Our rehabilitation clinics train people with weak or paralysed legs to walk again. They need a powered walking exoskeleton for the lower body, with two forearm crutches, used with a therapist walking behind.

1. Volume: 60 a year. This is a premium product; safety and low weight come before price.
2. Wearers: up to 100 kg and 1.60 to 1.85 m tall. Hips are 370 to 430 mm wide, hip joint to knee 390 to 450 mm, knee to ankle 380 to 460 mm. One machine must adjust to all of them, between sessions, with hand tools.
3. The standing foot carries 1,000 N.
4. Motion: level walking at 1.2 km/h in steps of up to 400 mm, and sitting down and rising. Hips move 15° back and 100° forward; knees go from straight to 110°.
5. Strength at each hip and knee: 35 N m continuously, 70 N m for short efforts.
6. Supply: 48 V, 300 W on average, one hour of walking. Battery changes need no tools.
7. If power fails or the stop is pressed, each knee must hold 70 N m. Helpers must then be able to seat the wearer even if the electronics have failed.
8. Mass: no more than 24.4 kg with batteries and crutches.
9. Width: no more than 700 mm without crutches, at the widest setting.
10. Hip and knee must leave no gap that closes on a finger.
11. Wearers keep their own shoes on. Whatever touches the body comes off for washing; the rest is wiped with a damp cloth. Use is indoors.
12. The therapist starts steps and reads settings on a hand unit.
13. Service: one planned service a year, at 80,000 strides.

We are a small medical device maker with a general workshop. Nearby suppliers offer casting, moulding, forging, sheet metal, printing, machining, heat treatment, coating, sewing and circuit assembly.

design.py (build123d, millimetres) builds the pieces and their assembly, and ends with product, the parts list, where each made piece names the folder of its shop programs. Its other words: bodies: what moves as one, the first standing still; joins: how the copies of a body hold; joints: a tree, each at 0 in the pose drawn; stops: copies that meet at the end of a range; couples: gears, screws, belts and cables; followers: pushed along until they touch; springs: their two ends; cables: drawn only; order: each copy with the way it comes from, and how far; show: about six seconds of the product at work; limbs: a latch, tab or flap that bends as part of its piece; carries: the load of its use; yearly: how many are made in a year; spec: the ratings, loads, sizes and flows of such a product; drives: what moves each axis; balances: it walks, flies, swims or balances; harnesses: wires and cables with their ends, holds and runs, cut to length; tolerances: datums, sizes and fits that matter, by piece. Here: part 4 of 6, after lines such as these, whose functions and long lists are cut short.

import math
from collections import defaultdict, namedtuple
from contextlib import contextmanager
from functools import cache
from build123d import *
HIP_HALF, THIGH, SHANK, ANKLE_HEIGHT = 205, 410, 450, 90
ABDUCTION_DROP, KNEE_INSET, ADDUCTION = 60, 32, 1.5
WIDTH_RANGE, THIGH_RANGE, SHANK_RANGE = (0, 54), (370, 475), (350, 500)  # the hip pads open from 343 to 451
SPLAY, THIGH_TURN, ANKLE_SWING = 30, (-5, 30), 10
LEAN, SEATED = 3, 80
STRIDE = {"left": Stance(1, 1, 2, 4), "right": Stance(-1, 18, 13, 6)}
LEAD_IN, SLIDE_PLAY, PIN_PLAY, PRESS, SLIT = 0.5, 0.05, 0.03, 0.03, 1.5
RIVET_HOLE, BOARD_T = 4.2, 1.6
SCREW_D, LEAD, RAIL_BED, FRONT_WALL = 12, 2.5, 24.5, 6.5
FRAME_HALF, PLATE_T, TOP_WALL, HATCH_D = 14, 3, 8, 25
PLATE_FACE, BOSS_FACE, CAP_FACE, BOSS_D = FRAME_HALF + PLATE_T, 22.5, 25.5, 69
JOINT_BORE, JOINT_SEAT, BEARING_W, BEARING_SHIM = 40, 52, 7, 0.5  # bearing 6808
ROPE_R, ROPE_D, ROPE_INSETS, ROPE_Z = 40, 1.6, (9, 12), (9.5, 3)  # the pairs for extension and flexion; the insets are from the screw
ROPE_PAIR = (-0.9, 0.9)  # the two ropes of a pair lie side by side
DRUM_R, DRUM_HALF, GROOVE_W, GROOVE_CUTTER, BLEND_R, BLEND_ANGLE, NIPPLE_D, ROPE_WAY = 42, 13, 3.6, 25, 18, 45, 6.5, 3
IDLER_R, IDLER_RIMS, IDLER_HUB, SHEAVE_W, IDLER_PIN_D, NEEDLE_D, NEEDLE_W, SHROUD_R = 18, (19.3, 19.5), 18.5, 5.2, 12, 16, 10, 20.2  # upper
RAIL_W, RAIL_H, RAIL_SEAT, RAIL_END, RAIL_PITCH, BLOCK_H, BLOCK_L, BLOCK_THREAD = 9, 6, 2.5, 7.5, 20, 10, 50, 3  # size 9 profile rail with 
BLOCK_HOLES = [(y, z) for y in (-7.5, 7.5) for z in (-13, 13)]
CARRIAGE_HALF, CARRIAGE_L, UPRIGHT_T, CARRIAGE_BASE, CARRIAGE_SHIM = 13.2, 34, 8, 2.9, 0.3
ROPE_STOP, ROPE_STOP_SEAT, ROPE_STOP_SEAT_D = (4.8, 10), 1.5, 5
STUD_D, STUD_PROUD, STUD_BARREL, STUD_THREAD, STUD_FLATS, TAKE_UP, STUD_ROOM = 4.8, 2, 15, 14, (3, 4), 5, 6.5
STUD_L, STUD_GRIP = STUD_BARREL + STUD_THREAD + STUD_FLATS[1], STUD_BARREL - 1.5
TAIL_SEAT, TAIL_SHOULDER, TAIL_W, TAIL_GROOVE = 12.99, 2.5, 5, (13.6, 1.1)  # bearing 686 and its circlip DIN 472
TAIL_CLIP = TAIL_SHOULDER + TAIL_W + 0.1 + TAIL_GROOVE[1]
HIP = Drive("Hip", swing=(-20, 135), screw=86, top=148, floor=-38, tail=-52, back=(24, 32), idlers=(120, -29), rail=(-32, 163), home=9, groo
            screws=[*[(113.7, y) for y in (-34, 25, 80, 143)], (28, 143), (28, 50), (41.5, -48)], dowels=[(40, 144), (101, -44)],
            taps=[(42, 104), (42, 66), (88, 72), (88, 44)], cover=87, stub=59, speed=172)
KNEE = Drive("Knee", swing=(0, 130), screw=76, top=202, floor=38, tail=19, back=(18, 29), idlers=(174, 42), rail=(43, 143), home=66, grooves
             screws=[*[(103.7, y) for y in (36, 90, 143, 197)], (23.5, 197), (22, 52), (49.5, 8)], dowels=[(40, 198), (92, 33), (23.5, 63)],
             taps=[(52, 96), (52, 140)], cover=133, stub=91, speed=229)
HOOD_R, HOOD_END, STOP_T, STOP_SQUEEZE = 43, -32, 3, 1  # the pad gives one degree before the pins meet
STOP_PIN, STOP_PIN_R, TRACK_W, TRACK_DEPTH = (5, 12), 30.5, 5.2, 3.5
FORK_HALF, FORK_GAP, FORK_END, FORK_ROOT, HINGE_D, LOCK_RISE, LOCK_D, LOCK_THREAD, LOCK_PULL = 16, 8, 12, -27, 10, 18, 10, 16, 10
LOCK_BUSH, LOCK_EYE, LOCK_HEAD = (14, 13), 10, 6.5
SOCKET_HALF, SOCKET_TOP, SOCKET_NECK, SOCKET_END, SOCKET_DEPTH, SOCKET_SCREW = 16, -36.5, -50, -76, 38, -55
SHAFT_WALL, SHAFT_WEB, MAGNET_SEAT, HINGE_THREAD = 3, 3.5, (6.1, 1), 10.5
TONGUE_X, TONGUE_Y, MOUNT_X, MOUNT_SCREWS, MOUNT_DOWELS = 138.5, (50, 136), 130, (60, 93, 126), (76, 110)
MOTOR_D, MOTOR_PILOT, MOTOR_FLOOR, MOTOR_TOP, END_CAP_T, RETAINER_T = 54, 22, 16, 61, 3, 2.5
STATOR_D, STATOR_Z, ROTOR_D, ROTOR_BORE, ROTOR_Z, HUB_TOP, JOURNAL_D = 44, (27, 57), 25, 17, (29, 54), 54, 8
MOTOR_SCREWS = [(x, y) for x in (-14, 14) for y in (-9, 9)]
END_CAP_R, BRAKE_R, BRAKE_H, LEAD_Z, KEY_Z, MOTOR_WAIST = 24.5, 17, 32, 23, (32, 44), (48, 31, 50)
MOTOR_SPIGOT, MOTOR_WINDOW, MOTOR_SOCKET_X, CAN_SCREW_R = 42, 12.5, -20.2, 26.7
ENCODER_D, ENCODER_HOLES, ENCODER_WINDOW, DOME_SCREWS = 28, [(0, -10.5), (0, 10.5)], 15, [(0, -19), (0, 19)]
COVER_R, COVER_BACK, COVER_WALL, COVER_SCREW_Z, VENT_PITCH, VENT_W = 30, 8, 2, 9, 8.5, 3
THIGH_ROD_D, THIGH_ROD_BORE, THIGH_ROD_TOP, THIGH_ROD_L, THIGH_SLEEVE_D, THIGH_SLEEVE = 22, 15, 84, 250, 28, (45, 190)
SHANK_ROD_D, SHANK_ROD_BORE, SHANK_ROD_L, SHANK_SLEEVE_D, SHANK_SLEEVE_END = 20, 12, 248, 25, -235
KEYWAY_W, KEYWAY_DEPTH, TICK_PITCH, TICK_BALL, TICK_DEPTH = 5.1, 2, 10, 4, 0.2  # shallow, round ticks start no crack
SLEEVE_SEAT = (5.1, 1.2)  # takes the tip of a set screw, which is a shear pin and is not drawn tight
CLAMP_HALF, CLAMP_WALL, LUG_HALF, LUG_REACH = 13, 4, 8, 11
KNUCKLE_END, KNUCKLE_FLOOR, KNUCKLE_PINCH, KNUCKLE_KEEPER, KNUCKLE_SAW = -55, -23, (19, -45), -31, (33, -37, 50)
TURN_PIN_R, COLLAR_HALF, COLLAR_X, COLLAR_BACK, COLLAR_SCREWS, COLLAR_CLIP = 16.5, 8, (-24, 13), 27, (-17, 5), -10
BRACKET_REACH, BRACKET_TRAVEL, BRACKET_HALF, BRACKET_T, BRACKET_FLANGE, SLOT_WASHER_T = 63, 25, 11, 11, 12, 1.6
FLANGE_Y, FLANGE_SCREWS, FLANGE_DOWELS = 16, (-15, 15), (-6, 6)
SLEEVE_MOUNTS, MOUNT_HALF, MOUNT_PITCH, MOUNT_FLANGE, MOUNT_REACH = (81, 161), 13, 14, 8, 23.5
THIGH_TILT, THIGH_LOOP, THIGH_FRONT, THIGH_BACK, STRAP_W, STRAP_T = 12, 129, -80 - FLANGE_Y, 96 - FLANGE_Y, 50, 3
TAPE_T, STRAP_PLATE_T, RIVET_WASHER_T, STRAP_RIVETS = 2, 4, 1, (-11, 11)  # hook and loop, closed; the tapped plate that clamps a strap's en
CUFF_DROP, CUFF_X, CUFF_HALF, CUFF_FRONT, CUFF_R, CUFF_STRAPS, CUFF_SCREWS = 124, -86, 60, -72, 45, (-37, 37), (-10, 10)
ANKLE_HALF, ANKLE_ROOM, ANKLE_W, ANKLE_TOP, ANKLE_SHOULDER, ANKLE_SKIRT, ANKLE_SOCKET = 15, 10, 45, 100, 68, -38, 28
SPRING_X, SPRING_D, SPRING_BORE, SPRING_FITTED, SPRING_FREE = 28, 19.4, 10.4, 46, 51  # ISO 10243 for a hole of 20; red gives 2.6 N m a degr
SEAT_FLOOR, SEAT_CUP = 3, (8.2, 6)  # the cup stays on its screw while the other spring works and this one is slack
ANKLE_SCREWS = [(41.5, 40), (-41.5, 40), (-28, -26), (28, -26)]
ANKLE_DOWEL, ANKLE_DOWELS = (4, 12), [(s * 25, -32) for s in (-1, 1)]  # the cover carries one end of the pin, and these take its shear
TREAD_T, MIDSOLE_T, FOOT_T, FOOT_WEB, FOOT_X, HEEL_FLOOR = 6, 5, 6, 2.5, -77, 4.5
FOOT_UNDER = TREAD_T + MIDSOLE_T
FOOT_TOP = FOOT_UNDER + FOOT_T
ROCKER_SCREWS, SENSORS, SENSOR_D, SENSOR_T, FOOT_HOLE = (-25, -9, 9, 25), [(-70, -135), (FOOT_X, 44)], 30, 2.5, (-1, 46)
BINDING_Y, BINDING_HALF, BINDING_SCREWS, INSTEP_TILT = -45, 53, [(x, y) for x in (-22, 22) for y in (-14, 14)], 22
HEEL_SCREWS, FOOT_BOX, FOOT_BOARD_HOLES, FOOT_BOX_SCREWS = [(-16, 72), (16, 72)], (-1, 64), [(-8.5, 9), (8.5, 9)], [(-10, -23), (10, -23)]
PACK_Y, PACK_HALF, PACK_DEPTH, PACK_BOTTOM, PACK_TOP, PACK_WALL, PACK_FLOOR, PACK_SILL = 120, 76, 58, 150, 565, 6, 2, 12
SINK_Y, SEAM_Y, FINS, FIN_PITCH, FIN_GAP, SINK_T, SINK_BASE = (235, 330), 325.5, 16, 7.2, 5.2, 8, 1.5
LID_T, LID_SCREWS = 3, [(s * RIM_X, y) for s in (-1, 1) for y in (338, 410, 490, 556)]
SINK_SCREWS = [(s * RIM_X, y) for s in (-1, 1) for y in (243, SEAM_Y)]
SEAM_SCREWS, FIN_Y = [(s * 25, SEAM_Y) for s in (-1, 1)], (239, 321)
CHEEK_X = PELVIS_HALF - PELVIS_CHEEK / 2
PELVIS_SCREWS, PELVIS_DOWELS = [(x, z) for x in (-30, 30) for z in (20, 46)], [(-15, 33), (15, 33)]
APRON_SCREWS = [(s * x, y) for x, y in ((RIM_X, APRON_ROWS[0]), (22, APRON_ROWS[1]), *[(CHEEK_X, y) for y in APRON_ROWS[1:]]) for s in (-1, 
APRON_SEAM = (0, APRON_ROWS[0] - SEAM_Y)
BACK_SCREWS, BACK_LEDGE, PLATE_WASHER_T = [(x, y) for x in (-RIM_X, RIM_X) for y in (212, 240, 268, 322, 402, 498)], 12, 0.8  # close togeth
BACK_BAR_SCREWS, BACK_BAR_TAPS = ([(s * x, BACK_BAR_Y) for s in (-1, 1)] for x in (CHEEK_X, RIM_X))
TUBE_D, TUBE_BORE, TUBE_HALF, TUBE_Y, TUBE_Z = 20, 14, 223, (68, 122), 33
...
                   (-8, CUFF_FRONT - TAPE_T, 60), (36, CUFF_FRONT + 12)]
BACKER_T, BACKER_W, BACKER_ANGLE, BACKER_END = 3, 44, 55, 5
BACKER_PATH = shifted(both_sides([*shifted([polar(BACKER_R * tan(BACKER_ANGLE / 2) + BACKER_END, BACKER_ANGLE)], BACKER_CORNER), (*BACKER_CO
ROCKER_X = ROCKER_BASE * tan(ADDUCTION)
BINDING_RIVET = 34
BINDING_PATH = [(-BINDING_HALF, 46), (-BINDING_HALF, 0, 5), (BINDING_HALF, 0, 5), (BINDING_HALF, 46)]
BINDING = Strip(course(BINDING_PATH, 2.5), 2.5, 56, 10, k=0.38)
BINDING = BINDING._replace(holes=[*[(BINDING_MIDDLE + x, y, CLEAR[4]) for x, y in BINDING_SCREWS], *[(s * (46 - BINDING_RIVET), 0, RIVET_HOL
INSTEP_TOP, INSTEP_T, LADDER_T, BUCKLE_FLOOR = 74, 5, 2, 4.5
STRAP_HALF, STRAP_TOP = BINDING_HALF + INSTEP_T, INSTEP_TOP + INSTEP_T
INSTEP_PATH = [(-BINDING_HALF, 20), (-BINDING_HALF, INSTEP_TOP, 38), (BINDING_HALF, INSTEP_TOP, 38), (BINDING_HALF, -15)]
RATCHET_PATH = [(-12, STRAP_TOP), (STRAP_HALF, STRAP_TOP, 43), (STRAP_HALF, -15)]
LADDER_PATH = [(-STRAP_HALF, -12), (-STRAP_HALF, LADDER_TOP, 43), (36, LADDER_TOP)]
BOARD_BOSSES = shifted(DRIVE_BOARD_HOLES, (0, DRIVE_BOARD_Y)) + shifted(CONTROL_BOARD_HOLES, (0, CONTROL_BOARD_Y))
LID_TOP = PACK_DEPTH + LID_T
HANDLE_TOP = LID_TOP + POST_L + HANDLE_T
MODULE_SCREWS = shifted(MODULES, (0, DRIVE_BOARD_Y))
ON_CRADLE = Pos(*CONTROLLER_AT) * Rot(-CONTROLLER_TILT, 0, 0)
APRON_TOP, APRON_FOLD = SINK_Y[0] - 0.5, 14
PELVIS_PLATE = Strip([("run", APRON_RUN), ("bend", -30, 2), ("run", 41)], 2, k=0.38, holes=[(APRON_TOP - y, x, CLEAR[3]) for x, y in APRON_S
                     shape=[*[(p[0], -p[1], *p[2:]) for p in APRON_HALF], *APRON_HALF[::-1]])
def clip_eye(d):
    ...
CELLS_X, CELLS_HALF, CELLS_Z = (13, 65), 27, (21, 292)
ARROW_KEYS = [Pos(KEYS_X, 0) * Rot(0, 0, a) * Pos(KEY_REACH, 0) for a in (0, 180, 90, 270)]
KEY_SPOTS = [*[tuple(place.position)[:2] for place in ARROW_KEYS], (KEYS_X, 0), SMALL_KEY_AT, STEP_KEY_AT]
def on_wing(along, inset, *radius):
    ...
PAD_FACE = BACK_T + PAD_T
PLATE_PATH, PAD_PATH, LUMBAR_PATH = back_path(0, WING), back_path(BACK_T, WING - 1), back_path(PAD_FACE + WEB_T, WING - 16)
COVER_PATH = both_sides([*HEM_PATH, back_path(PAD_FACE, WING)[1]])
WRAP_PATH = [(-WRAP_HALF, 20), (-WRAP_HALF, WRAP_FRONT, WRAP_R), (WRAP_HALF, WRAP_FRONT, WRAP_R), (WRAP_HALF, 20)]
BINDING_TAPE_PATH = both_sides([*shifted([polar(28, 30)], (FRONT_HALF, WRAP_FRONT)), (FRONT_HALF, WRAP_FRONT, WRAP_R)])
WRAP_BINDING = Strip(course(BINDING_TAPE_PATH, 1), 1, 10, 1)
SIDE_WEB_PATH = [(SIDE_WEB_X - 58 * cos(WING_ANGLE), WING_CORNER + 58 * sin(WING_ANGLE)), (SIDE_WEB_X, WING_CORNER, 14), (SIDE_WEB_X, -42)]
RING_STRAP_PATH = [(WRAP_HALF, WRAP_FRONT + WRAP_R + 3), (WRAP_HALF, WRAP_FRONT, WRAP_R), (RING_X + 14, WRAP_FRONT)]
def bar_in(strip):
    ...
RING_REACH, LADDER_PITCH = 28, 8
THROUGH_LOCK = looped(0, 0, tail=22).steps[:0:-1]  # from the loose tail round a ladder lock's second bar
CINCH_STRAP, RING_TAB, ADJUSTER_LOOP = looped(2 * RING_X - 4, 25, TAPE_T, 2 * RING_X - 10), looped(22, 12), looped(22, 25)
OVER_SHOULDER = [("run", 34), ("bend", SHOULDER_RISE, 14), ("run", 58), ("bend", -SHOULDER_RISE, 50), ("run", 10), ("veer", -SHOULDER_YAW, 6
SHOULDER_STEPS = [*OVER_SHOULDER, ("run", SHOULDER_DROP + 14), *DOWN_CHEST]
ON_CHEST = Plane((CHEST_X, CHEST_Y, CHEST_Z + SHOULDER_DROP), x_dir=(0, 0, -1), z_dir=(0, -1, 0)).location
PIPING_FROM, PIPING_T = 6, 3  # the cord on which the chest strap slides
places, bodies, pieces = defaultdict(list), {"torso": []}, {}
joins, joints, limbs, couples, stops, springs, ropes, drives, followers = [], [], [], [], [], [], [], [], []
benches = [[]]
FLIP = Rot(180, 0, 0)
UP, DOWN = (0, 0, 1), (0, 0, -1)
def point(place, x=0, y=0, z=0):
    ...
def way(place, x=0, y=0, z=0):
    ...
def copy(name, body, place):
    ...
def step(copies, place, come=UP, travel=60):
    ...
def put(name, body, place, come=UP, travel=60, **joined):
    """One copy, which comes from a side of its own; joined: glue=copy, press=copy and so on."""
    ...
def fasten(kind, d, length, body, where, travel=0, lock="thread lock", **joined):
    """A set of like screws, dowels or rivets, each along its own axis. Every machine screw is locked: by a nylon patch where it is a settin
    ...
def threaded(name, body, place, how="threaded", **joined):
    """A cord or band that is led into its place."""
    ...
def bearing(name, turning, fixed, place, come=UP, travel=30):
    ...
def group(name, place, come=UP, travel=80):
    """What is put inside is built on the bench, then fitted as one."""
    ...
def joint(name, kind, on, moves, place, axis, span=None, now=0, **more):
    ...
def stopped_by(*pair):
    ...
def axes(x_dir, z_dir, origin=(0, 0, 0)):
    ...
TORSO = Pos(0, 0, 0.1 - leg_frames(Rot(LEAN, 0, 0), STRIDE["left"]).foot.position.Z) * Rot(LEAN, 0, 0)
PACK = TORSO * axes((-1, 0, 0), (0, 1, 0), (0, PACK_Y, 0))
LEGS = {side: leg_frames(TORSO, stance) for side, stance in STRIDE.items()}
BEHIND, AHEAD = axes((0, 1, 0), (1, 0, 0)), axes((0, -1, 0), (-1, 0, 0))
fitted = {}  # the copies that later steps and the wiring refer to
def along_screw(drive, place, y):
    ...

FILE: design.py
def rope(drive, place, angle, k, z, fixed, moving, carriage):
    """From the carriage round an idler onto the sector: the upper ropes extend the joint, the lower ones flex it."""
    # Compacted 8 x 19 Warrington on a steel core, 2160 MPa, galvanised, greased and prestretched; it breaks at 2.3 kN. The two of a pair are swaged together under equal tension.
    # The ropes are wear parts: a drive's matched set is renewed every 100,000 strides or once a year, whichever comes first.
    sense, idler, sector = (1, -1)[k], idler_centres(drive)[k], place * Rot(0, 0, -angle)
    meets = math.degrees(math.atan2(idler[1], idler[0]) - sense * math.acos((ROPE_R + IDLER_R) / math.hypot(*idler)))
    leaves, curl = meets + sense * 180, drive.grooves[k][1] - angle

    def on(body, centre, r, a, turn):
        return [body, point(place, *shifted([polar(r, a)], centre)[0], z), way(place, *polar(0, a, turn))]

    wraps = math.ceil(abs(curl - meets) / 45)
    start = [carriage, point(place, drive.screw - ROPE_INSETS[k], drive.home + ROPE_R * math.radians(angle) + (STUD_PROUD - STUD_GRIP, -ROPE_STOP_SEAT)[k], z), way(place, 0, sense)]
    end = [moving, point(sector, *(nipple_at(drive, k) + (0, 0, z))), way(sector, *groove_line(drive, k) % 1)]
    return {"d": ROPE_D, "finish": "zinc steel", "through": [start, *[on(fixed, idler, IDLER_R, leaves * n / 4, sense) for n in range(5)],
            *[on(moving if n else fixed, (0, 0), ROPE_R, meets + (curl - meets) * n / wraps, -sense) for n in range(wraps + 1)], end]}


def build_drive(drive, side, place, angle, outward, fixed, moving):
    """One hip or knee drive, flexed by angle; outward is the sign of z away from the wearer."""
    kind, name = drive.name, f"{side} {drive.name.lower()}"
    rotor, carriage = f"{name} rotor", f"{name} carriage"
    rate = math.radians(ROPE_R)
    motor, slider, turned_to = along_screw(drive, place, drive.top), along_screw(drive, place, drive.home + rate * angle), place * Rot(0, 0, -angle)
    on_bed = place * axes((0, 0, 1), (-1, 0, 0), (drive.bed, 0, 0))

    def tensioner(at):
        put("Rope nut", carriage, slider * Pos(*at, -UPRIGHT_T) * FLIP, (0, -at[1] / ROPE_Z[0], 0), 12)
        put("Rope stud", carriage, slider * Pos(*at, STUD_PROUD), UP, STUD_L)

    frame = put(f"{kind} frame", fixed, place)
    step([copy(f"{kind} rail", fixed, on_bed * Pos(0, drive.rail[0])), copy(f"{kind} rail block", carriage, on_bed * Pos(0, drive.home + rate * angle))], place, UP, 30)
    for y in rail_screws(drive):
        fasten("Cap screw", 3, 8, fixed, [on_bed * Pos(0, y, RAIL_SEAT)])
        if abs(y - drive.home - rate * angle) < BLOCK_L / 2 + 4:
            benches[-1][-1]["aside"] = {bodies[carriage][0]: way(place, 0, BLOCK_L + 10)}
    put("Carriage shim", carriage, slider * facing("X", CARRIAGE_BACK).location, (1, 0, 0), 30)
    put("Carriage", carriage, slider, (0, 1, 0), 30)
    fasten("Button screw", 3, 6, carriage, [slider * s for s in spots("-X", CARRIAGE_BACK - CARRIAGE_BASE, BLOCK_HOLES)])
    tensioner(ROPE_ENDS[0][1])
    for stop in ROPE_ENDS[1]:
        put("Rope stop", carriage, slider * Pos(*stop, -ROPE_STOP_SEAT), UP, 10)
    screw, screw_nut = copy(f"{kind} ball screw", rotor, motor), copy(f"{kind} ball nut", carriage, slider)
    step([screw, screw_nut], motor, UP, 210)
    fasten("Set screw", 3, 4, carriage, [slider * spots("+Y", 9 + 4, [(0, -UPRIGHT_T / 2)])[0]])
    rings = bearing("Tail bearing", rotor, fixed, along_screw(drive, place, drive.floor - TAIL_SHOULDER - TAIL_W), DOWN)
    joins.extend([ring, seat_in, "press"] for ring, seat_in in zip(rings, (screw, frame)))  # the inner ring is only a push fit, so the tail floats

    put("Tail circlip", fixed, along_screw(drive, place, drive.floor - TAIL_CLIP), DOWN, 20, snap=frame)
    put("Bearing block", fixed, motor, UP, 100)
    for k in (2, 1):
        bearing("Thrust bearing", rotor, fixed, motor * Pos(0, 0, MOTOR_FLOOR - k * BEARING_W), UP, 100)
    put("Bearing retainer", fixed, motor * Pos(0, 0, MOTOR_FLOOR), UP, 90)
    fasten("Cap screw", 4, 25, fixed, [motor * s for s in spots("+Z", MOTOR_FLOOR + RETAINER_T, MOTOR_SCREWS)])
    benches[-1].append({"put": [copy("Rotor key", rotor, motor)], "path": [way(motor, 4), way(motor, 0, 0, 70)]})
    hub = put("Rotor hub", rotor, motor, UP, 90)
    put("Motor rotor", rotor, motor, UP, 80, glue=hub)
    put("Rotor nut, thread lock", rotor, motor * Pos(0, 0, HUB_TOP))
    with group(f"{name} stator", motor, UP, 100):
        housing = put("Motor housing", fixed, motor)
        stator = put("Motor stator", fixed, motor, UP, 80, glue=housing)
    for face, s in (("+X", 1), ("-X", -1)):
        fasten("Countersunk screw", 3, 10, fixed, [motor * spots(face, s * CAN_SCREW_R, [(0, COVER_SCREW_Z)])[0]])
    put("Motor end cap", fixed, motor)
    top = MOTOR_TOP + END_CAP_T
    fasten("Cap screw", 2.5, 8, fixed, [motor * s for s in spots("+Z", top, ring_of(END_CAP_R, 3, 0))])
    if drive is KNEE:
        fitted[name, "brake"] = copy("Knee brake", fixed, motor * Pos(0, 0, top))
        step([fitted[name, "brake"], copy("Knee brake disc", rotor, motor * Pos(0, 0, top))], motor)
        fasten("Cap screw", 3, 30, fixed, [motor * s for s in spots("+Z", top + 27, ring_of(BRAKE_R, 3, 60))])
        top += BRAKE_H
    put("Magnet", rotor, motor * Pos(0, 0, drive.stub), glue=screw)
    fitted[name, "motor encoder"] = put("Encoder board", fixed, motor * Pos(0, 0, top))
    fasten("Cap screw", 2, 5, fixed, [motor * s for s in spots("+Z", top + BOARD_T, ENCODER_HOLES)])

    if drive is HIP:
        put("Stop pad", fixed, place * Rot(0, 0, HIP_STOP_ANGLE) * axes((1, 0, 0), (0, -1, 0), (56, FORK_HALF + STOP_T, 0)), (0, 1, 0), 30, glue=frame)
    fasten("Dowel", 4, 35, fixed, [place * s for s in spots("+Z", -17.5, drive.dowels)], press=frame)
    plates, idlers = {}, [(end, f"{name} {end.lower()} idler", place * Pos(*centre)) for end, centre in zip(("Upper", "Lower"), idler_centres(drive))]
    on_track = Pos(STOP_PIN_R, 0, DRUM_HALF - TRACK_DEPTH + 0.5)
    with group(f"{name} plate B", place, DOWN):
        plates[-1] = put(f"{kind} plate B", fixed, place)
        put("Stop pin", fixed, place * FLIP * on_track, DOWN, 15, press=plates[-1])
        pins = [put(f"{end} idler pin", fixed, spot, press=plates[-1]) for end, _, spot in idlers]
    fasten("Button screw", 3, 8, fixed, [place * s for s in spots("-Z", -PLATE_FACE, drive.screws)])
    in_groove = Pos(0, 0, CIRCLIP_GROOVES[1][1] + 0.05)
    put("Circlip", fixed, idlers[1][2] * FLIP * in_groove, DOWN, 30, snap=pins[1])
    for (end, body, spot), needles in zip(idlers, IDLER_NEEDLES):
        with group(body, place, UP, 40):
            idler = put(f"{end} idler", body, spot)
            for z in needles:
                put("Needle bearing", body, spot * Pos(0, 0, z), DOWN if z < 0 else UP, press=idler)
    tensioner(ROPE_ENDS[0][0])
    put("Circlip", fixed, idlers[1][2] * in_groove, UP, 30, snap=pins[1])
    with group(f"{name} sector", place, UP, 45):
        sector = put(f"{kind} sector", moving, turned_to)
        outer_side = Location() if outward > 0 else FLIP
        shaft = put("Joint shaft", moving, turned_to * outer_side, (0, 0, outward), press=sector)
        put("Magnet", moving, turned_to * outer_side * Pos(0, 0, FRAME_HALF + BEARING_W - MAGNET_SEAT[1]), glue=shaft)
        for k in (0, 1):
            for face in (Location(), FLIP):
                put("Rope nipple", moving, turned_to * Pos(nipple_at(drive, k)) * face)
    with group(f"{name} plate A", place):
        plates[1] = put(f"{kind} plate A", fixed, place)
        stop_pin = put("Stop pin", fixed, place * on_track, DOWN, 15, press=plates[1])
    fasten("Button screw", 3, 8, fixed, [place * s for s in spots("+Z", PLATE_FACE, drive.screws)])
    for hand, face in ((1, place), (-1, place * FLIP)):
        rings = bearing("Joint bearing", moving, fixed, face * Pos(0, 0, FRAME_HALF))
        joins.extend([ring, seat_in, "press"] for ring, seat_in in zip(rings, (shaft, plates[hand])))
        put("Bearing shim", fixed, face * Pos(0, 0, FRAME_HALF + BEARING_W))
        fitted[name, "outer cap" if hand == outward else "inner cap"] = put("Bearing cap", fixed, face)
        fasten("Countersunk screw", 3, 10, fixed, [face * s for s in spots("+Z", CAP_FACE, CAP_SCREWS)])
        # With both plates on, each pair of ropes is drawn up to 250 N through its hatch.
        put("Hatch plug", fixed, face * Pos(drive.hatch[0], hand * drive.hatch[1], PLATE_FACE), UP, 10, press=plates[hand])
    sensor = place * outer_side * Rot(0, 0, 180) * Pos(0, 0, CAP_FACE)
    fitted[name, "joint encoder"] = put("Encoder board", fixed, sensor)
    fasten("Cap screw", 2, 5, fixed, [sensor * s for s in spots("+Z", BOARD_T, ENCODER_HOLES)])
    fitted.update({(name, "frame"): frame, (name, "stator"): stator, (name, "sector"): sector, (name, "sensor"): sensor, (name, "motor"): motor})

    # The motor turns the screw, which moves the carriage, whose ropes turn the joint; the couples run from the joint back
    # The ranges are the drives': with the soft wrap drawn shut, the thigh meets it at about 110 degrees of the hip's 135
    joint(name, "hinge", fixed, moving, place, DOWN, drive.swing, angle)
    stopped_by(sector, stop_pin)
    if drive is HIP:
        stops[-2]["between"] = [sector, f"Stop pad-{len(places['Stop pad'])}"]
    joint(carriage, "slide", fixed, carriage, slider, UP, [rate * a for a in drive.swing], rate * angle)
    joint(rotor, "hinge", fixed, rotor, motor, UP)
    couples.append({"follows": carriage, "drive": name, "ratio": round(rate, 4), "cable": True})
    couples.append({"follows": rotor, "drive": carriage, "ratio": -360 / LEAD, "between": [screw, screw_nut], "unit": True})
    for k, (_, body, spot) in enumerate(idlers):
        joint(body, "hinge", fixed, body, spot, UP)
        ropes.extend(rope(drive, place, angle, k, s * ROPE_Z[k] + aside, fixed, moving, carriage) for s in (-1, 1) for aside in ROPE_PAIR)
    drives.append({"joint": name, "by": [stator, stator.replace("stator", "rotor")], "rated": 40, "peak": 80, "speed": drive.speed, "brake": drive is KNEE})


def pinch_screws(body, place, r, heights):
    return fasten("Cap screw", 5, 14, body, [place * s for s in spots("+Y", LUG_HALF - 1, [(pinch_at(r), z) for z in heights])], lock="nylon patch")


def hinge_pin(body, place):
    """place: under the pin's head, z along the pin."""
    pin = put("Hinge pin", body, place, DOWN, 34)
    put("Pin washer", body, place * Pos(0, 0, HINGE_PIN_L), UP, 10)
    fasten("Button screw", 5, 10, body, [place * Pos(0, 0, HINGE_PIN_L + 1.2)])
    return pin


def clip(kind, body, place, screw=5):
    """A P-clip under its screw, and the hold that it gives a loom."""
    band = put("Lead clip" if kind == "Lead" else f"{kind} loom clip", body, place, UP, 4)
    fasten("Button screw", 3, screw, body, [place * Pos(0, 0, 2)])
    x, z = clip_eye(LOOM_D[kind])
    return {"by": band, "at": point(place, x, 0, z), "along": way(place, 0, 1)}


def handed(side):
    """Turns that bring x outward on either leg: about the upright, or about the fore-and-aft line."""
    return (Location(), Location()) if side == "left" else (Rot(0, 0, 180), Rot(0, 180, 0))


def seated(side):
    """The legs are fitted to the wearer with hip and knee bent, as on a chair."""
    return {f"{side} crutch": CRUTCH_ASIDE, f"{side} hip": SEATED - STRIDE[side].hip, f"{side} knee": SEATED - STRIDE[side].knee}


def build_torso():
    put("Torso frame", "torso", PACK)
    with group("pelvis", PACK, (0, -1, 0), 30):
        put("Pelvis block", "torso", PACK)
        fasten("Dowel", 6, 20, "torso", [PACK * s for s in spots("+Y", PACK_BOTTOM - 11, PELVIS_DOWELS)], press="Pelvis block-1")
        for y, scale_side in zip(TUBE_Y, (UP, DOWN)):  # the lower tube turns its scale rearward, the upper one its keyways
            put("Width tube", "torso", PACK * axes(scale_side, (1, 0, 0), (0, y, TUBE_Z)), UP, 280)
        fasten("Set screw", 6, 12, "torso", [PACK * Pos(s * CHEEK_X, y, TUBE_Z + (TUBE_D - SLIDE_PLAY) / 2 + 12) for s in (-1, 1) for y in TUBE_Y])
    fasten("Cap screw", 6, 25, "torso", [PACK * s for s in spots("+Y", PACK_BOTTOM + PACK_SILL, PELVIS_SCREWS)])


def build_hip(side):
    s, unit = STRIDE[side].sign, f"{side} hip unit"
    with group(f"{side} hip slide", PACK, (-s, 0, 0), 135):
        slide = put(f"{side.title()} hip slide", unit, PACK)
        for x, come in zip(SLIDE_BUSHES, (DOWN, UP)):
            put("Slide bush", unit, PACK * axes(UP, (-s, 0, 0), (-s * x, TUBE_Y[1], TUBE_Z)), come, 70, press=slide)
    key = fasten("Set screw", 5, 8, unit, [PACK * Pos(-s * SLIDE_KEY_X, TUBE_Y[1], TUBE_Z + TUBE_D / 2 - KEYWAY_DEPTH + 8.2)])[0]
    put("Width knob", unit, PACK * Pos(-s * KNOB_AT[0], KNOB_AT[1], SLIDE_Z[1]), UP, 35)
    joint(f"{side} hip width", "slide", "torso", unit, PACK * Pos(-s * SLIDE_KEY_X, TUBE_Y[0], TUBE_Z), (-s, 0, 0), WIDTH_RANGE, holds_by=[slide, "Width tube-1"])
    stopped_by(key, "Width tube-2")
    place = LEGS[side].hip * BEHIND
    face = "+Z" if s > 0 else "-Z"
    fasten("Dowel", 6, 24, unit, [place * p for p in spots(face, -s * (FRAME_HALF + 9), [(MOUNT_X, y) for y in MOUNT_DOWELS])], press=slide)
    with group(f"{side} hip drive", place, (0, 0, s), 70):
        build_drive(HIP, side, place, STRIDE[side].hip, s, unit, f"{side} hip link")
    fasten("Cap screw", 8, 35, unit, [place * p for p in spots(face, s * (FRAME_HALF - 7), [(MOUNT_X, y) for y in MOUNT_SCREWS])])

def build_thigh(side):
    s, leg, (turn, roll) = STRIDE[side].sign, LEGS[side], handed(side)
    link, knuckle, rod, thigh = (f"{side} {name}" for name in ("hip link", "knuckle", "upper thigh", "thigh"))
    top = leg.thigh * turn
    lock = leg.link * axes((1, 0, 0), (0, -1, 0), (0, -FORK_HALF, LOCK_RISE - ABDUCTION_DROP))
    with group(knuckle, top, DOWN, 60):
        socket = fitted[side, "knuckle"] = put("Knuckle", knuckle, top)
        bush = put("Lock bush", knuckle, lock * Pos(0, 0, FORK_GAP - FORK_HALF - 0.1 - LOCK_BUSH[1]), UP, 20, press=socket)
    hinge_pin(link, leg.link * axes((1, 0, 0), (0, -1, 0), (0, FORK_HALF - 2, -ABDUCTION_DROP)))
    plunger, catch = copy("Lock plunger", link, lock), copy("Lock pin", f"{side} lock pin", lock)
    step([plunger, catch], lock, UP, 20)
    joint(f"{side} lock pin", "slide", link, f"{side} lock pin", lock, UP, (0, LOCK_PULL), holds_by=[plunger, catch])
    stopped_by(plunger, catch)
    joint(f"{side} hip abduction", "hinge", link, knuckle, leg.thigh, (0, -s, 0), (0, SPLAY), after={**seated(side), f"{side} lock pin": LOCK_PULL}, holds_by=[catch, bush])
    stopped_by(socket, fitted[f"{side} hip", "sector"])
    stop = fasten("Dowel", 5, 20, knuckle, [top * Pos(-TURN_PIN_R, 0, KNUCKLE_END + 9) * FLIP], press=socket)[0]

    on_rod = leg.thigh * Pos(0, 0, KNUCKLE_END - COLLAR_HALF - 0.1)
    with group(f"{side} thigh rod", top, DOWN, 40):
        tube = put("Thigh rod", rod, leg.thigh * Pos(0, 0, ABDUCTION_DROP - THIGH_ROD_TOP) * turn)
        collar = fitted[side, "collar copy"] = put("Thigh collar", rod, on_rod * roll, (0, 0, s), clamp=tube)
        pinch_screws(rod, on_rod * roll, COLLAR_R, [0])
        fitted[side, "collar clip"] = clip("Knee", rod, on_rod * roll * spots("-Y", -COLLAR_R, [(COLLAR_CLIP, 0)])[0], 6)
    fasten("Set screw", 5, 12, knuckle, [top * spots("-X", -KEEPER_GROOVE[0] / 2 - 12.2, [(0, KNUCKLE_KEEPER)])[0]])
    fasten("Cap screw", 5, 14, knuckle, [top * spots("+Y", LUG_HALF, [KNUCKLE_PINCH])[0]], lock="nylon patch")
    joint(f"{side} thigh rotation", "hinge", knuckle, rod, leg.thigh * Pos(0, 0, -40), (0, 0, s), THIGH_TURN, holds_by=[socket, tube], after=seated(side))
    stopped_by(collar, stop)

    line = leg.knee * Pos(s * KNEE_INSET, 0, 0)
    on_sleeve = line * Pos(0, 0, THIGH_SLEEVE[1]) * Rot(0, 0, 90)
    with group(f"{side} knee drive", line, DOWN, 200):
        build_drive(KNEE, side, leg.knee * AHEAD, STRIDE[side].knee, -s, thigh, f"{side} shank")
        mounts = [put("Sleeve mount", thigh, line * Pos(0, 0, z) * roll, (1, 0, 0)) for z in SLEEVE_MOUNTS]
        fasten("Cap screw", 5, 20, thigh, [line * roll * p for p in spots("+X", MOUNT_FACE + MOUNT_FLANGE, [(-y, s * z) for y, z in MOUNT_HOLES])])
        outer = fitted[side, "thigh sleeve"] = put("Thigh sleeve", thigh, line, UP, 160, glue=mounts)
        fasten("Set screw", 5, 5, thigh, [line * p for p in spots("+Y", THIGH_SLEEVE_D / 2 - SLEEVE_SEAT[1] + 5, [(0, z) for z in SLEEVE_MOUNTS])])
        clamp = put("Thigh clamp", thigh, on_sleeve, UP, 40, clamp=outer)
    key = fasten("Set screw", 5, 8, thigh, [line * turn * spots("-X", KEYWAY_DEPTH - THIGH_ROD_D / 2 - 8.2, [(0, THIGH_SLEEVE[1] + CLAMP_HALF / 2)])[0]])[0]
    pinch_screws(thigh, on_sleeve, THIGH_SLEEVE_D / 2 + CLAMP_WALL, (-CLAMP_HALF / 2, CLAMP_HALF / 2))
    joint(f"{side} thigh length", "slide", rod, thigh, on_sleeve, DOWN, THIGH_RANGE, THIGH, holds_by=[clamp, tube], after=seated(side))
    stopped_by(key, tube)
    fitted[side, "collar"] = on_rod * roll
    fitted[side, "thigh plate"] = on_rod * Pos(0, FLANGE_Y) * turn * axes((0, 0, -1), (-1, 0, 0), (-BRACKET_REACH, 0, BRACKET_HALF))


def build_shank(side):
    s, leg, (turn, roll) = STRIDE[side].sign, LEGS[side], handed(side)
    shank, lower, foot = (f"{side} {name}" for name in ("shank", "lower shank", "foot"))
    outer = fitted[side, "sleeve"] = put("Shank sleeve", shank, leg.shank, DOWN, 45, glue=fitted[f"{side} knee", "sector"])
    for face, sense in (("+Y", 1), ("-Y", -1)):
        fasten("Set screw", 5, 5, shank, [leg.shank * spots(face, sense * (SHANK_SLEEVE_D / 2 - SLEEVE_SEAT[1] + 5), [(0, SOCKET_SCREW)])[0]])
    arm = leg.shank * Pos(0, 0, -CUFF_DROP) * roll * Rot(0, 0, 90)
    put("Cuff arm", shank, arm, (0, 0, -s), 140, clamp=outer)
    pinch_screws(shank, arm, ARM_R, (-12, 12))
    on_sleeve = leg.shank * Pos(0, 0, SHANK_SLEEVE_END) * Rot(0, 0, 90) * FLIP
    clamp = put("Shank clamp", shank, on_sleeve, UP, 20, clamp=outer)

    ankle = leg.ankle * turn * BEHIND
    rocker = leg.ankle * Rot(-STRIDE[side].ankle, 0, 0) * turn * BEHIND
    with group(f"{side} ankle", leg.ankle, DOWN, 130):
        housing = fitted[side, "ankle"] = put("Ankle housing", lower, ankle)
        tube = put("Shank rod", lower, leg.ankle * Pos(0, 0, SHANK_ROD_TOP), UP, 35, glue=housing)
        fasten("Dowel", 5, 30, lower, [ankle * Pos(0, ANKLE_TOP - ANKLE_SOCKET / 2, -ANKLE_HALF)], press=housing)
        fasten("Dowel", *ANKLE_DOWEL, lower, [ankle * p for p in spots("+Z", ANKLE_HALF - ANKLE_DOWEL[1], ANKLE_DOWELS)], press=housing)
        with group(f"{side} rocker", ankle, UP, 35):
            lever = put("Ankle rocker", foot, rocker)
            for face in (rocker, rocker * FLIP):
                put("Ankle bush", foot, face, press=lever)
            fasten("Dowel", 8, 16, foot, [rocker * p for p in spots("+Y", -7, [(-SPRING_X, 0), (SPRING_X, 0)])], press=lever)
            seats, tilt = [], -s * tan(STRIDE[side].ankle)
            for x in (-SPRING_X, SPRING_X):
                lift = (x + SPRING_D / 2 * (1 if tilt > 0 else -1)) * tilt
                stem = ankle * spots("+Y", lift, [(x, 0)])[0]
                coil = put("Ankle spring", lower, stem)
                put("Spring seat", lower, stem * Pos(0, 0, SPRING_FITTED))
                springs.append({"copy": coil, "from": [foot, point(stem)], "to": [lower, point(stem, z=SPRING_FITTED)]})
                seats.append(stem * Pos(0, 0, SPRING_FITTED + SEAT_FLOOR + 20))
        fasten("Set screw", 8, 20, lower, seats, lock="nylon patch")
        put("Ankle cover", lower, ankle)
        rear, *others = spots("+Z", ANKLE_HALF, [(s * x, y) for x, y in ANKLE_SCREWS])
        fasten("Button screw", 3, 8, lower, [ankle * p for p in others])
        fitted[side, "ankle clip"] = clip("Lead", lower, ankle * rear * turn, 10)
        hinge_pin(lower, ankle * Pos(0, 0, -ANKLE_HALF))
    key = fasten("Set screw", 5, 8, shank, [on_sleeve * spots("-Y", KEYWAY_DEPTH - SHANK_ROD_D / 2 - 8.2, [(0, CLAMP_HALF / 2)])[0]])[0]
    pinch_screws(shank, on_sleeve, ARM_R, (-CLAMP_HALF / 2, CLAMP_HALF / 2))
    joint(f"{side} shank length", "slide", shank, lower, on_sleeve, UP, SHANK_RANGE, SHANK, holds_by=[clamp, tube], after=seated(side))
    stopped_by(key, tube)
    joint(f"{side} ankle", "hinge", lower, foot, leg.ankle, (-1, 0, 0), (-ANKLE_SWING, ANKLE_SWING), STRIDE[side].ankle, after=seated(side))
    stopped_by(lever, housing)


def build_foot(side):
    s, base, foot, roll = STRIDE[side].sign, LEGS[side].foot, f"{side} foot", handed(side)[1]
    plate = fitted[side, "foot plate"] = put(f"{side.title()} foot plate", foot, base, DOWN, 20)
    fasten("Countersunk screw", 5, 16, foot, [base * Pos(s * ROCKER_X, y, FOOT_UNDER) * FLIP for y in ROCKER_SCREWS])
    fitted[side, "sensors"] = [put("Force sensor", foot, base * Pos(s * x, y, FOOT_UNDER), DOWN, 10, glue=plate) for x, y in SENSORS]
    box = fitted[side, "box"] = base * Pos(s * FOOT_BOX[0], FOOT_BOX[1], FOOT_TOP)
    for x, y in FOOT_BOARD_HOLES:
        put("Board spacer", foot, box * Pos(x, y), UP, 10)
    fitted[side, "board"] = put("Foot board", foot, box * Pos(0, 0, 2), UP, 10)
    fasten("Cap screw", 2, 8, foot, [box * p for p in spots("+Z", 2 + BOARD_T, FOOT_BOARD_HOLES)])
    middle = base * Pos(s * FOOT_X, 0, FOOT_TOP)
    put("Heel cup", foot, middle)
    fasten("Button screw", 4, 10, foot, [middle * p for p in spots("+Z", HEEL_FLOOR, HEEL_SCREWS)])
    across = middle * Pos(0, BINDING_Y) * Rot(90, 0, 0)
    put("Binding bracket", foot, across * start_of(BINDING_PATH), (-1, 0, 0))
    fasten("Button screw", 4, 8, foot, [middle * Pos(0, BINDING_Y) * p for p in spots("+Z", BINDING.t, BINDING_SCREWS)])
    arch = across * Pos(0, BINDING_RIVET) * Rot(INSTEP_TILT, 0, 0) * roll
    instep = put("Instep pad", foot, arch * start_of(INSTEP_PATH), (1, 0, 0))
    put("Instep strap", foot, arch * start_of(RATCHET_PATH), UP, 95, sew=instep)
    buckle = arch * axes((1, 0, 0), (0, 1, 0), (0, STRAP_TOP + LADDER_T, 0))
    put("Ratchet buckle", foot, buckle)
    fasten("Rivet", 4, 9, foot, [buckle * Pos(0, 0, 2)], 28)
    put("Instep tab", foot, arch * axes((0, 1, 0), (-1, 0, 0), (-BINDING_HALF, 0, 0)), UP, 6)
    threaded("Ladder strap", foot, arch * start_of(LADDER_PATH))
    for face, sense in (("+X", 1), ("-X", -1)):
        on_strap = arch * spots(face, sense * (STRAP_HALF + LADDER_T), [(0, 0)])[0]
        put("Rivet washer", foot, on_strap, UP, 3)
        fasten("Rivet", 4, BINDING.t + INSTEP_T + LADDER_T + RIVET_WASHER_T, foot, [on_strap * Pos(0, 0, RIVET_WASHER_T)], 9)
    midsole = put("Midsole", foot, base * Pos(0, 0, TREAD_T + MIDSOLE_T / 2) * roll, (0, 0, -s), 10, glue=plate)
    with group(f"{side} tread", base, DOWN, 10):
        tread = put("Sole tread", foot, base * Pos(0, 0, TREAD_T / 2) * roll, glue=midsole)
        for x, y in SENSORS:
            put("Load disc", foot, base * Pos(s * x, y, TREAD_T), UP, 10, glue=tread)


BOARD_Z = BOSS_TOP + STANDOFF_L
ON_DRIVE_BOARD, ON_CONTROL_BOARD = PACK * Pos(0, DRIVE_BOARD_Y, BOARD_Z), PACK * Pos(0, CONTROL_BOARD_Y, BOARD_Z)


def build_electronics():
    for face, x in (("-X", PACK_HALF - PACK_WALL), ("+X", PACK_WALL - PACK_HALF)):
        put("Feed grommet", "torso", PACK * spots(face, x, [FEED_HOLE])[0], glue="Torso frame-1")
        benches[-1][-1] = {"put": benches[-1][-1]["put"], "path": [way(PACK, -x / 4), way(PACK, 0, 0, 60)]}
    for side in STRIDE:
        build_dock(side)
    put("Braking resistor", "torso", PACK * Pos(*RESISTOR_AT, BOSS_TOP))
    fasten("Button screw", 4, 8, "torso", [PACK * p for p in spots("+Z", BOSS_TOP + 2, shifted(RESISTOR_SCREWS, RESISTOR_AT))])
    put("Thermostat", "torso", PACK * Pos(*THERMOSTAT_AT, BOSS_TOP))
    fasten("Button screw", 3, 8, "torso", [PACK * Pos(*THERMOSTAT_AT, BOSS_TOP + 1.3)])
    step([copy("Standoff", "torso", PACK * Pos(x, y, BOSS_TOP)) for x, y in BOARD_BOSSES], PACK)
    for name, at in (("Stop button", STOP_AT), ("Release button", RELEASE_AT), ("Power switch", POWER_AT), ("Lead socket", LEAD_AT)):
        put(name, "torso", PACK * spots("+Y", PACK_TOP, [at])[0], UP, 30)
    put("Top cover", "torso", PACK * spots("+Y", PACK_TOP, [(0, 0)])[0], UP, 20, glue="Torso frame-1")
    with group("drive board", PACK):
        board = put("Drive board", "torso", ON_DRIVE_BOARD)
        for x, y in MODULES:
            module = put("Servo module", "torso", ON_DRIVE_BOARD * Pos(x, y, BOARD_T) * Rot(0, 0, 90), solder=board)
            put("Thermal pad", "torso", ON_DRIVE_BOARD * Pos(x, y, BOARD_T + MODULE[2]) * Rot(0, 0, 90), glue=module)  # by its own tack
    put("Control board", "torso", ON_CONTROL_BOARD)
    fasten("Button screw", 3, 8, "torso", [PACK * p for p in spots("+Z", BOARD_Z + BOARD_T, BOARD_BOSSES)])


CONTROLLER = PACK * ON_CRADLE
KEY_CAPS = {"next key": "Side key", "back key": "Side key", "up key": "Scroll key", "down key": "Scroll key", "enter key": "Enter key", "menu key": "Small key", "step key": "Step key"}


def close_pack():
    with group("heat sink", PACK):
        put("Heat sink", "torso", PACK)
        put("Seam strip", "torso", PACK, DOWN)
        fasten("Button screw", 3, 6, "torso", [PACK * p for p in spots("+Z", LID_TOP, SEAM_SCREWS)])
    fasten("Button screw", 3, 8, "torso", [PACK * p for p in spots("+Z", PACK_DEPTH + SINK_BASE, MODULE_SCREWS)])
    with group("case lid", PACK):
        put("Case lid", "torso", PACK)
        step([copy("Handle post", "torso", PACK * p) for p in spots("+Z", LID_TOP, POSTS)], PACK)
        fasten("Button screw", 5, 12, "torso", [PACK * p for p in spots("-Z", PACK_DEPTH, POSTS)])
    fasten("Button screw", 3, 8, "torso", [PACK * p for p in spots("+Z", LID_TOP, LID_SCREWS + SINK_SCREWS)], 45)
    put("Electronics cover", "torso", PACK)
    fasten("Button screw", 3, 8, "torso", [PACK * p for p in spots("+Z", LID_TOP + 5, BULGE_SCREWS)], 40)
    put("Handle frame", "torso", PACK)
    fasten("Cap screw", 5, 20, "torso", [PACK * p for p in spots("+Z", HANDLE_TOP - 5, POSTS)], 30)
    cradle = put("Controller cradle", "torso", PACK)
    fasten("Button screw", 3, 8, "torso", [PACK * p for p in spots("+Z", HANDLE_TOP + 3, CRADLE_SCREWS)], 50)
    catches = [put("Catch magnet", "torso", CONTROLLER * Pos(x, 0, -2.5), glue=cradle) for x in MAGNETS]
    with group("pelvis plate", PACK, (0, -1, 0), 6):
        put("Pelvis plate", "torso", PACK * axes((0, -1, 0), UP, (0, APRON_TOP, PACK_DEPTH)))
        put("Seam strip", "torso", PACK * Pos(*APRON_SEAM), DOWN)
        fasten("Button screw", 3, 6, "torso", [PACK * p for p in spots("+Z", PACK_DEPTH + PELVIS_PLATE.t, shifted(SEAM_SCREWS, APRON_SEAM))])
    benches[-1][-1] = {"put": benches[-1][-1]["put"], "path": [way(PACK, 0, -6), way(PACK, 0, 0, 60)]}  # its strip slips under the heat sink
    fasten("Button screw", 3, 8, "torso", [PACK * p for p in spots("+Z", PACK_DEPTH + PELVIS_PLATE.t, APRON_SCREWS)])

    on_keypad = CONTROLLER * Pos(0, 0, KEYPAD_Z + BOARD_T)
    with group("hand controller", CONTROLLER):
        back = put("Controller back", "torso", CONTROLLER)
        for x, catch in zip(MAGNETS, catches):
            put("Catch magnet", "torso", CONTROLLER * Pos(x, 0), DOWN, glue=back, magnet=catch)
        with group("keypad", CONTROLLER):
            board = put("Keypad board", "torso", CONTROLLER * Pos(0, 0, KEYPAD_Z))
            put("Display", "torso", on_keypad * Pos(DISPLAY_X, 0), solder=board)
            plungers = []
            for key, at in zip(KEY_CAPS, KEY_SPOTS):
                switch, plunger = (copy(name, body, on_keypad * Pos(*at)) for name, body in (("Key switch", "torso"), ("Key plunger", key)))
                step([switch, plunger], on_keypad)
                joins.append([switch, board, "solder"])
                joint(key, "slide", "torso", key, on_keypad * Pos(*at, 3), DOWN, (0, KEY_TRAVEL), holds_by=[switch, plunger])
                stopped_by(switch, plunger)
                plungers.append(plunger)
        for (key, name), at, plunger in zip(KEY_CAPS.items(), [*ARROW_KEYS, *[Pos(*at) for at in KEY_SPOTS[4:]]], plungers):
            put(name, key, on_keypad * Pos(0, 0, SWITCH_H) * at, glue=plunger)
        put("Coiled lead", "torso", PACK, (0, 1, 1), 30, clamp=back)
        put("Controller front", "torso", CONTROLLER)
        fasten("Tapping screw", 2.9, 13, "torso", [CONTROLLER * p for p in spots("-Z", KEYPAD_Z - 2, SHELL_SCREWS)], 24)


def battery_place(side):
    return TORSO * Pos(STRIDE[side].sign * PACK_HALF, PACK_Y + BATTERY_Z, BATTERY_Y) * handed(side)[0]


def build_dock(side):
    place = battery_place(side)
    put("Battery rail", "torso", place, (1, 0, 0))
    fasten("Countersunk screw", 4, 12, "torso", [place * p for p in spots("+X", 7, [(0, z) for z in RAIL_SCREWS])])
    fitted[side, "dock"] = put("Battery foot", "torso", place, (1, 0, 0), 45)
    fasten("Button screw", 3, 8, "torso", [place * p for p in spots("+X", 3, BATTERY_FOOT_SCREWS)], 50)
    fitted[side, "plug"] = put("Battery plug", "torso", place, UP, 30)
    fasten("Tapping screw", 2.9, 9.5, "torso", [place * p for p in spots("+Z", PLUG_FLANGE[1], PLUG_SCREWS)])
    beside = place * Pos(0, STRIDE[side].sign * (LATCH_SIDE - BATTERY_Z))
    latch = put("Battery latch", "torso", beside, (-1, 0, 0), 16)
    fasten("Button screw", 3, 8, "torso", [beside * p for p in spots("-X", -PACK_WALL - LATCH_T, [(0, z) for z in LATCH_SCREWS])])
    limbs.append({"name": f"{side} battery latch", "of": latch, "box": [[-12, -8, LATCH_ROOT], [8, 8, LATCH_Z + LATCH_D]],
                  "at": point(beside, -PACK_WALL - LATCH_T / 2, 0, LATCH_ROOT), "axis": way(beside, 0, -1), "range": [0, LATCH_SWING]})


def fit_battery(side):
    place, battery = battery_place(side), f"{side} battery"
    with group(battery, place, UP, 400):
        case = put("Battery case", battery, place)
        cells = put("Cell block", battery, place, UP, 300)
        put("Cell pad", battery, place * Pos(sum(CELLS_X) / 2, 0, CELLS_Z[1]), glue=cells)
        put("Battery lid", battery, place)
        fasten("Tapping screw", 2.9, 9.5, battery, [place * p for p in spots("+Z", BATTERY[2] + BATTERY_LID[0], BATTERY_LID_SCREWS)])
    joint(battery, "slide", "torso", battery, place * Pos(5, 0, RAIL_Z[1]), UP, (0, RAIL_Z[1] + 5), comes_out=True, holds_by="hand", after={f"{battery} latch": LATCH_SWING})
    stops.append({"joint": battery, "at": 0, "between": [case, case.replace("case", "rail")]})


def strap_end(body, place, under):
    """A tapped plate and two screws from the skin's side clamp a strap's end across its width; under: the thickness that it is screwed to."""
    put("Strap plate", body, place, (1, 0, 0), 30)
    fasten("Button screw", 4, under + STRAP_T + STRAP_PLATE_T, body, [place * Pos(0, y, -under - STRAP_T) * FLIP for y in STRAP_RIVETS], lock="nylon patch")

def dress_leg(side):
    # Hook and loop is drawn shut: its hook half is glued to the hard piece, its loop half is sewn to the strap or liner, or glued to the pad.
    s, leg, roll = STRIDE[side].sign, LEGS[side], handed(side)[1]
    put("Foot box", f"{side} foot", fitted[side, "box"], UP, 14)
    fasten("Button screw", 3, 8, f"{side} foot", [fitted[side, "box"] * p for p in spots("+Z", 3, FOOT_BOX_SCREWS)], 24)
    put("Face strip", f"{side} thigh", leg.knee * AHEAD * axes((0, 1, 0), (1, 0, 0), (KNEE.front, KNEE.floor, 0)), glue=fitted[f"{side} knee", "frame"])
    put(f"{side.title()} slide cover", f"{side} hip unit", PACK)
    fasten("Button screw", 4, 10, f"{side} hip unit", [PACK * Pos(-s * SLIDE_SCREW[0], SLIDE_SCREW[1], SLIDE_Z[1] + 4)])
    for drive, body in ((HIP, f"{side} hip unit"), (KNEE, f"{side} thigh")):
        motor, sensor = (fitted[f"{side} {drive.name.lower()}", what] for what in ("motor", "sensor"))
        for half, face, hand in (("A", "+Y", 1), ("B", "-Y", -1)):
            put(f"{drive.name} motor cover {half}", body, motor, (0, hand, 0), 32)
            fasten("Button screw", 3, 8, body, [motor * spots(face, hand * (COVER_R + 0.5), [(0, COVER_SCREW_Z)])[0]])
        fasten("Tapping screw", 2.9, 9.5, body, [motor * spots("+Y", 3, [cover_tie(drive)])[0]], 40)
        put("Encoder cap", body, sensor, UP, 10)
        fasten("Button screw", 3, 6, body, [sensor * p for p in spots("+Z", 3, DOME_SCREWS)])
    on_heel, flap = leg.hip * BEHIND * axes((-1, 0, 0), (0, -1, 0), (LIP_AT, HIP.tail, 0)), f"{side} hip lip"
    lip = put("Hip lip", f"{side} hip unit", on_heel, (-1, 0, 1), 20, glue=fitted[f"{side} hip", "frame"])
    limbs.append({"name": flap, "of": lip, "box": [[LIP_ROOT + 2, -DRUM_HALF, -1], [60, DRUM_HALF, 40]],
                  "at": point(on_heel, LIP_ROOT + 2, 0, 1.4), "axis": way(on_heel, 0, -1), "range": [0, LIP_SWING]})
    followers.append({"joint": flap, "between": [flap, fitted[side, "knuckle"]], "toward": -1})
    on_cap = leg.hip * roll * spots("-X", -CAP_FACE, [(0, 0)])[0]
    tape = put("Pad tape", f"{side} hip unit", on_cap, glue=fitted[f"{side} hip", "inner cap"])
    put("Hip pad", f"{side} hip unit", on_cap * Pos(0, 0, TAPE_T), glue=tape)
    guide = leg.knee * AHEAD * Pos(0, 0, -s * PLATE_FACE)
    put(f"{side.title()} cable guide", f"{side} thigh", guide, (0, 0, -s))
    fasten("Button screw", 3, 6, f"{side} thigh", [guide * p for p in spots("-Z" if s > 0 else "+Z", -3 * s, KNEE.taps)])

    rod, support, collar, plate = f"{side} upper thigh", f"{side} thigh cuff", fitted[side, "collar"], fitted[side, "thigh plate"]
    loop = plate * after(THIGH_PLATE.steps, THIGH_PLATE.t) * axes((0, 0, 1), (s, 0, 0), (-24, 0, THIGH_PLATE.t))
    with group(support, plate, UP, 5):
        bracket = put("Thigh bracket", support, collar)
        fasten("Dowel", 4, 12, support, [plate * Pos(BRACKET_HALF, y, -7.5) for y in FLANGE_DOWELS], press=bracket)
        carrier = put("Thigh plate", support, plate)
        fasten("Countersunk screw", 5, 16, support, [plate * Pos(BRACKET_HALF, y, BOW_T) for y in FLANGE_SCREWS])
        bow = put("Thigh bow", support, loop * start_of(BOW_PATH))
        step([copy("Bow rivet", support, loop * p) for p in spots("+X", BOW_T, [(-RIVET_ROW, z) for z in STRAP_RIVETS])], loop, (1, 0, 0), 14)
        tape = put("Thigh tape", support, loop * start_of(THIGH_TAPE_PATH) * after(THIGH_TAPE_FROM, TAPE_T), (1, 0, -2), 20, glue=bow)
        threaded("Thigh strap", support, loop * start_of(THIGH_STRAP_PATH), "wound", sew=tape)
        put("Strap plate", support, loop * spots("-X", -BOW_T - STRAP_T, [(RIVET_ROW, 0)])[0], (1, 0, 0), 30)  # it slips in under the strap's tail
        fasten("Countersunk screw", 4, 16, support, [loop * p for p in spots("+X", BOW_T - STRAP_RECESS, [(RIVET_ROW, z) for z in STRAP_RIVETS])], lock="nylon patch")
        tape = put("Thigh pad tape", support, loop * start_of(PAD_TAPE_PATH), (-1, 0, 1), 15, glue=bow)
        put("Thigh pad", support, loop * start_of(THIGH_PAD_PATH), (-1, 0, 1), 15, glue=tape)
        tape = put("Pad tape", support, plate * Pos(13, 0, THIGH_PLATE.t), UP, 10, glue=carrier)
        put("Thigh side pad", support, plate * Pos(0, 0, THIGH_PLATE.t + TAPE_T), UP, 10, glue=tape)
    on_slot = [collar * p for p in spots("+Y", COLLAR_BACK + BRACKET_T, [(x, 0) for x in COLLAR_SCREWS])]
    step([copy("Slot washer", rod, place) for place in on_slot], on_slot[0], UP, 5)
    screws = fasten("Cap screw", 6, 20, rod, [place * Pos(0, 0, SLOT_WASHER_T) for place in on_slot], lock="nylon patch")
    joint(f"{side} thigh width", "slide", rod, support, on_slot[0], (1, 0, 0), (0, BRACKET_TRAVEL), holds_by=[bracket, fitted[side, "collar copy"]], after=seated(side))
    stops.extend({"joint": joints[-1]["name"], "at": at, "between": [bracket, screw]} for at, screw in zip((BRACKET_TRAVEL, 0), screws))

    shank, cuff = f"{side} shank", leg.shank * Pos(0, 0, -CUFF_DROP) * roll
    shell = put("Cuff shell", shank, cuff * start_of(cuff_path(0, CUFF_END)), (-1, 0, 0), 90)
    put("Cuff backer", shank, cuff * start_of(BACKER_PATH), (-sin(BACKER_ANGLE), 0, cos(BACKER_ANGLE)), 80)
    fasten("Countersunk screw", 4, 16, shank, [cuff * p for p in spots("+Y", CUFF_FRONT + CUFF_SHELL.t + BACKER_T, [(CUFF_X + x, 0) for x in CUFF_SCREWS])], lock="nylon patch")
    for level in (cuff * Pos(0, 0, z) for z in CUFF_STRAPS):
        tape = put("Shin tape", shank, level * start_of(SHIN_TAPE_PATH), (1, 0, -1), 10, glue=shell)
        threaded("Shin strap", shank, level * start_of(SHIN_STRAP_PATH[::-1]), "wound", sew=tape)
        strap_end(shank, level * spots("+X", CUFF_X + CUFF_HALF + STRAP_T, [(CUFF_RIVET_Y, 0)])[0], CUFF_SHELL.t)
    tapes = [put("Liner tape", shank, cuff * Pos(0, 0, z) * start_of(LINER_TAPE_PATH), (0, 1, 0), 130, glue=shell) for z in CUFF_STRAPS[::-1]]
    put("Cuff liner", shank, cuff * start_of(LINER_PATH), (0, 1, 0), 160, sew=tapes)


def fit_harness():
    # The soft goods come off the back plate for washing: the cover's hems and the foam hold by hook and loop, the shoulder straps by a screw each.
    def on_front(x, y, z):
        return TORSO * spots("-Y", y, [(x, z)])[0]

    def on_wings(along, inset, z, outward):
        return [TORSO * Pos(0, 0, z) * handed(side)[1] * axes(UP, (outward * sin(WING_ANGLE), outward * cos(WING_ANGLE), 0), on_wing(along, inset)) for side in STRIDE]

    def ladder_lock(place, strap, webbing, **joined):
        """A lock on its sewn loop, and the webbing that is drawn tight through it."""
        lock = put("Strap adjuster", "torso", place * bar_in(ADJUSTER_LOOP), UP, 6)
        threaded("Adjuster loop", "torso", place, sew=strap, tie=lock)
        threaded(webbing, "torso", place * Pos(ADJUSTER_LOOP.steps[0][1] + LADDER_PITCH, 0) * after(THROUGH_LOCK, WEB_T).inverse(), tie=lock, **joined)

    forward = (-sin(WING_ANGLE), 0, cos(WING_ANGLE))
    put("Back bar", "torso", PACK, DOWN, 20)
    fasten("Countersunk screw", 5, 25, "torso", [PACK * p for p in spots("-Z", 0, BACK_BAR_SCREWS)])
    plate = put("Back plate", "torso", TORSO * start_of(PLATE_PATH), forward)
    on_plate = [PACK * p for p in spots("-Z", -BACK_T, BACK_SCREWS + BACK_BAR_TAPS)]
    step([copy("Plate washer", "torso", place) for place in on_plate], on_plate[0], UP, 5)
    fasten("Button screw", 3, 10, "torso", [place * Pos(0, 0, PLATE_WASHER_T) for place in on_plate])
    rear, front = ([put("Wing tape", "torso", place, UP, 5, glue=plate) for place in on_wings(WING - HEM / 2, inset, 200, outward)] for inset, outward in ((0, 1), (BACK_T, -1)))
    put("Back pad", "torso", TORSO * start_of(PAD_PATH), forward, glue=front)
    cover = put("Pad cover", "torso", TORSO * start_of(COVER_PATH), (0, -1, 0), 520, sew=rear)
    put("Lumbar pad", "torso", TORSO * start_of(LUMBAR_PATH), forward, sew=cover)
    put("Sacral pad", "torso", on_front(0, PACK_Y - PAD_FACE - WEB_T, 110), sew=cover)
    for place in on_wings(42, PAD_FACE + WEB_T, 114, -1):
        put("Flank pad", "torso", place, sew=cover)
    put("Lower flap", "torso", on_front(0, PACK_Y - BACK_T - TAPE_T, 13), sew=put("Side tape", "torso", on_front(0, PACK_Y - BACK_T, 10), glue=plate))
    wrap = put("Abdominal wrap", "torso", TORSO * Pos(0, 0, WRAP_Z) * start_of(WRAP_PATH), (1, 0, 0))
    for s in (-1, 1):
        put("Wrap binding", "torso", TORSO * Pos(0, 0, WRAP_Z + s * (WRAP_H - WRAP_BINDING.width) / 2) * start_of(BINDING_TAPE_PATH), (sin(30), 0, cos(30)), 30, sew=wrap)
    buckle = put("Chest buckle", "torso", on_front(BUCKLE_X, CHEST_Y - SHOULDER_T - PIPING_T - bar_in(CINCH_STRAP).position.Z, CHEST_Z))
    for side, stance in STRIDE.items():
        s, roll = stance.sign, handed(side)[1]
        for level in (TORSO * Pos(0, 0, z) * roll for z in SIDE_WEBS):  # the wrap opens, and is let out, at both sides
            tape = put("Side tape", "torso", level * spots("+X", WRAP_HALF, [(-12, 0)])[0], UP, 4, sew=wrap)
            put("Side webbing", "torso", level * start_of(SIDE_WEB_PATH), (1, 0, 2), 4, sew=[tape, cover])
        for z in RING_STRAPS:
            put("Ring strap", "torso", TORSO * Pos(0, 0, z + 36) * roll * start_of(RING_STRAP_PATH), (1, 0, 1), 20, sew=wrap)

        hand = (lambda steps: steps) if s > 0 else other_hand
        start = TORSO * Pos((s - 1) * CHEST_X, 0) * ON_CHEST * after(hand(OVER_SHOULDER), SHOULDER_T).inverse()
        strap = put(f"{side.title()} shoulder strap", "torso", start, (1, 0, 1), 10)
        put("Pin washer", "torso", start * Pos(13, 0, SHOULDER_T), UP, 20)
        fasten("Button screw", 5, 12, "torso", [start * Pos(13, 0, SHOULDER_T + 1.2)])
        crest = start * after(hand(SHOULDER_STEPS[:PIPING_FROM]), SHOULDER_T) * Pos(0, 0, SHOULDER_T)
        cord = put(f"{side.title()} strap cord", "torso", crest, (1, 0, 0), 20, sew=strap)
        put("Strap buckle", "torso", crest * Pos(-11.5, 0), UP, 10, sew=strap)
        ladder_lock(start * after(hand(SHOULDER_STEPS), SHOULDER_T) * Pos(-27, 0, SHOULDER_T), strap, f"{side.title()} arm webbing", sew=cover)
        ladder_lock(start * after(OVER_SHOULDER[:3], SHOULDER_T) * Pos(-47, 0, SHOULDER_T), strap, "Lifter strap", sew=strap)
        chest = threaded(f"{side.title()} chest strap", "torso", on_front(s * (CHEST_X + 6), CHEST_Y - SHOULDER_T - PIPING_T, CHEST_Z) * Rot(0, 0, 90 + 90 * s), sew=cord, tie=buckle)
    put("Chest strap tail", "torso", on_front(-42, CHEST_Y - SHOULDER_T - PIPING_T - WEB_T, CHEST_Z - 68) * Rot(0, 0, 84), sew=chest)
    for z in RING_STRAPS:  # each cinch strap runs through a D ring and back onto its own tape; the second rises over the first
        for s, rise, dip in ((1, 0, 0), (-1, 1.5, 7.3)):
            root = on_front(s * RING_X, WRAP_FRONT, z + 34) * Rot(0, 0, 90 + 114 * s)
            on_strap, tab = root * Rot(0, -rise, 0), CINCH_STRAP.steps[0][1] + RING_REACH - 0.5 + RING_TAB.steps[0][1]
            ring = put("D ring", "torso", on_strap * bar_in(CINCH_STRAP) * Rot(0, dip, 0), UP, 6)
            threaded("Ring tab", "torso", root * Pos(tab, 0) * Rot(0, 0, 180), sew=wrap)
            strap = threaded("Cinch strap", "torso", on_strap, sew=wrap, tie=ring)
            put("Cinch tape", "torso", on_strap * Pos(16, 0, WEB_T), (-1, 0, 0), 32, sew=strap)
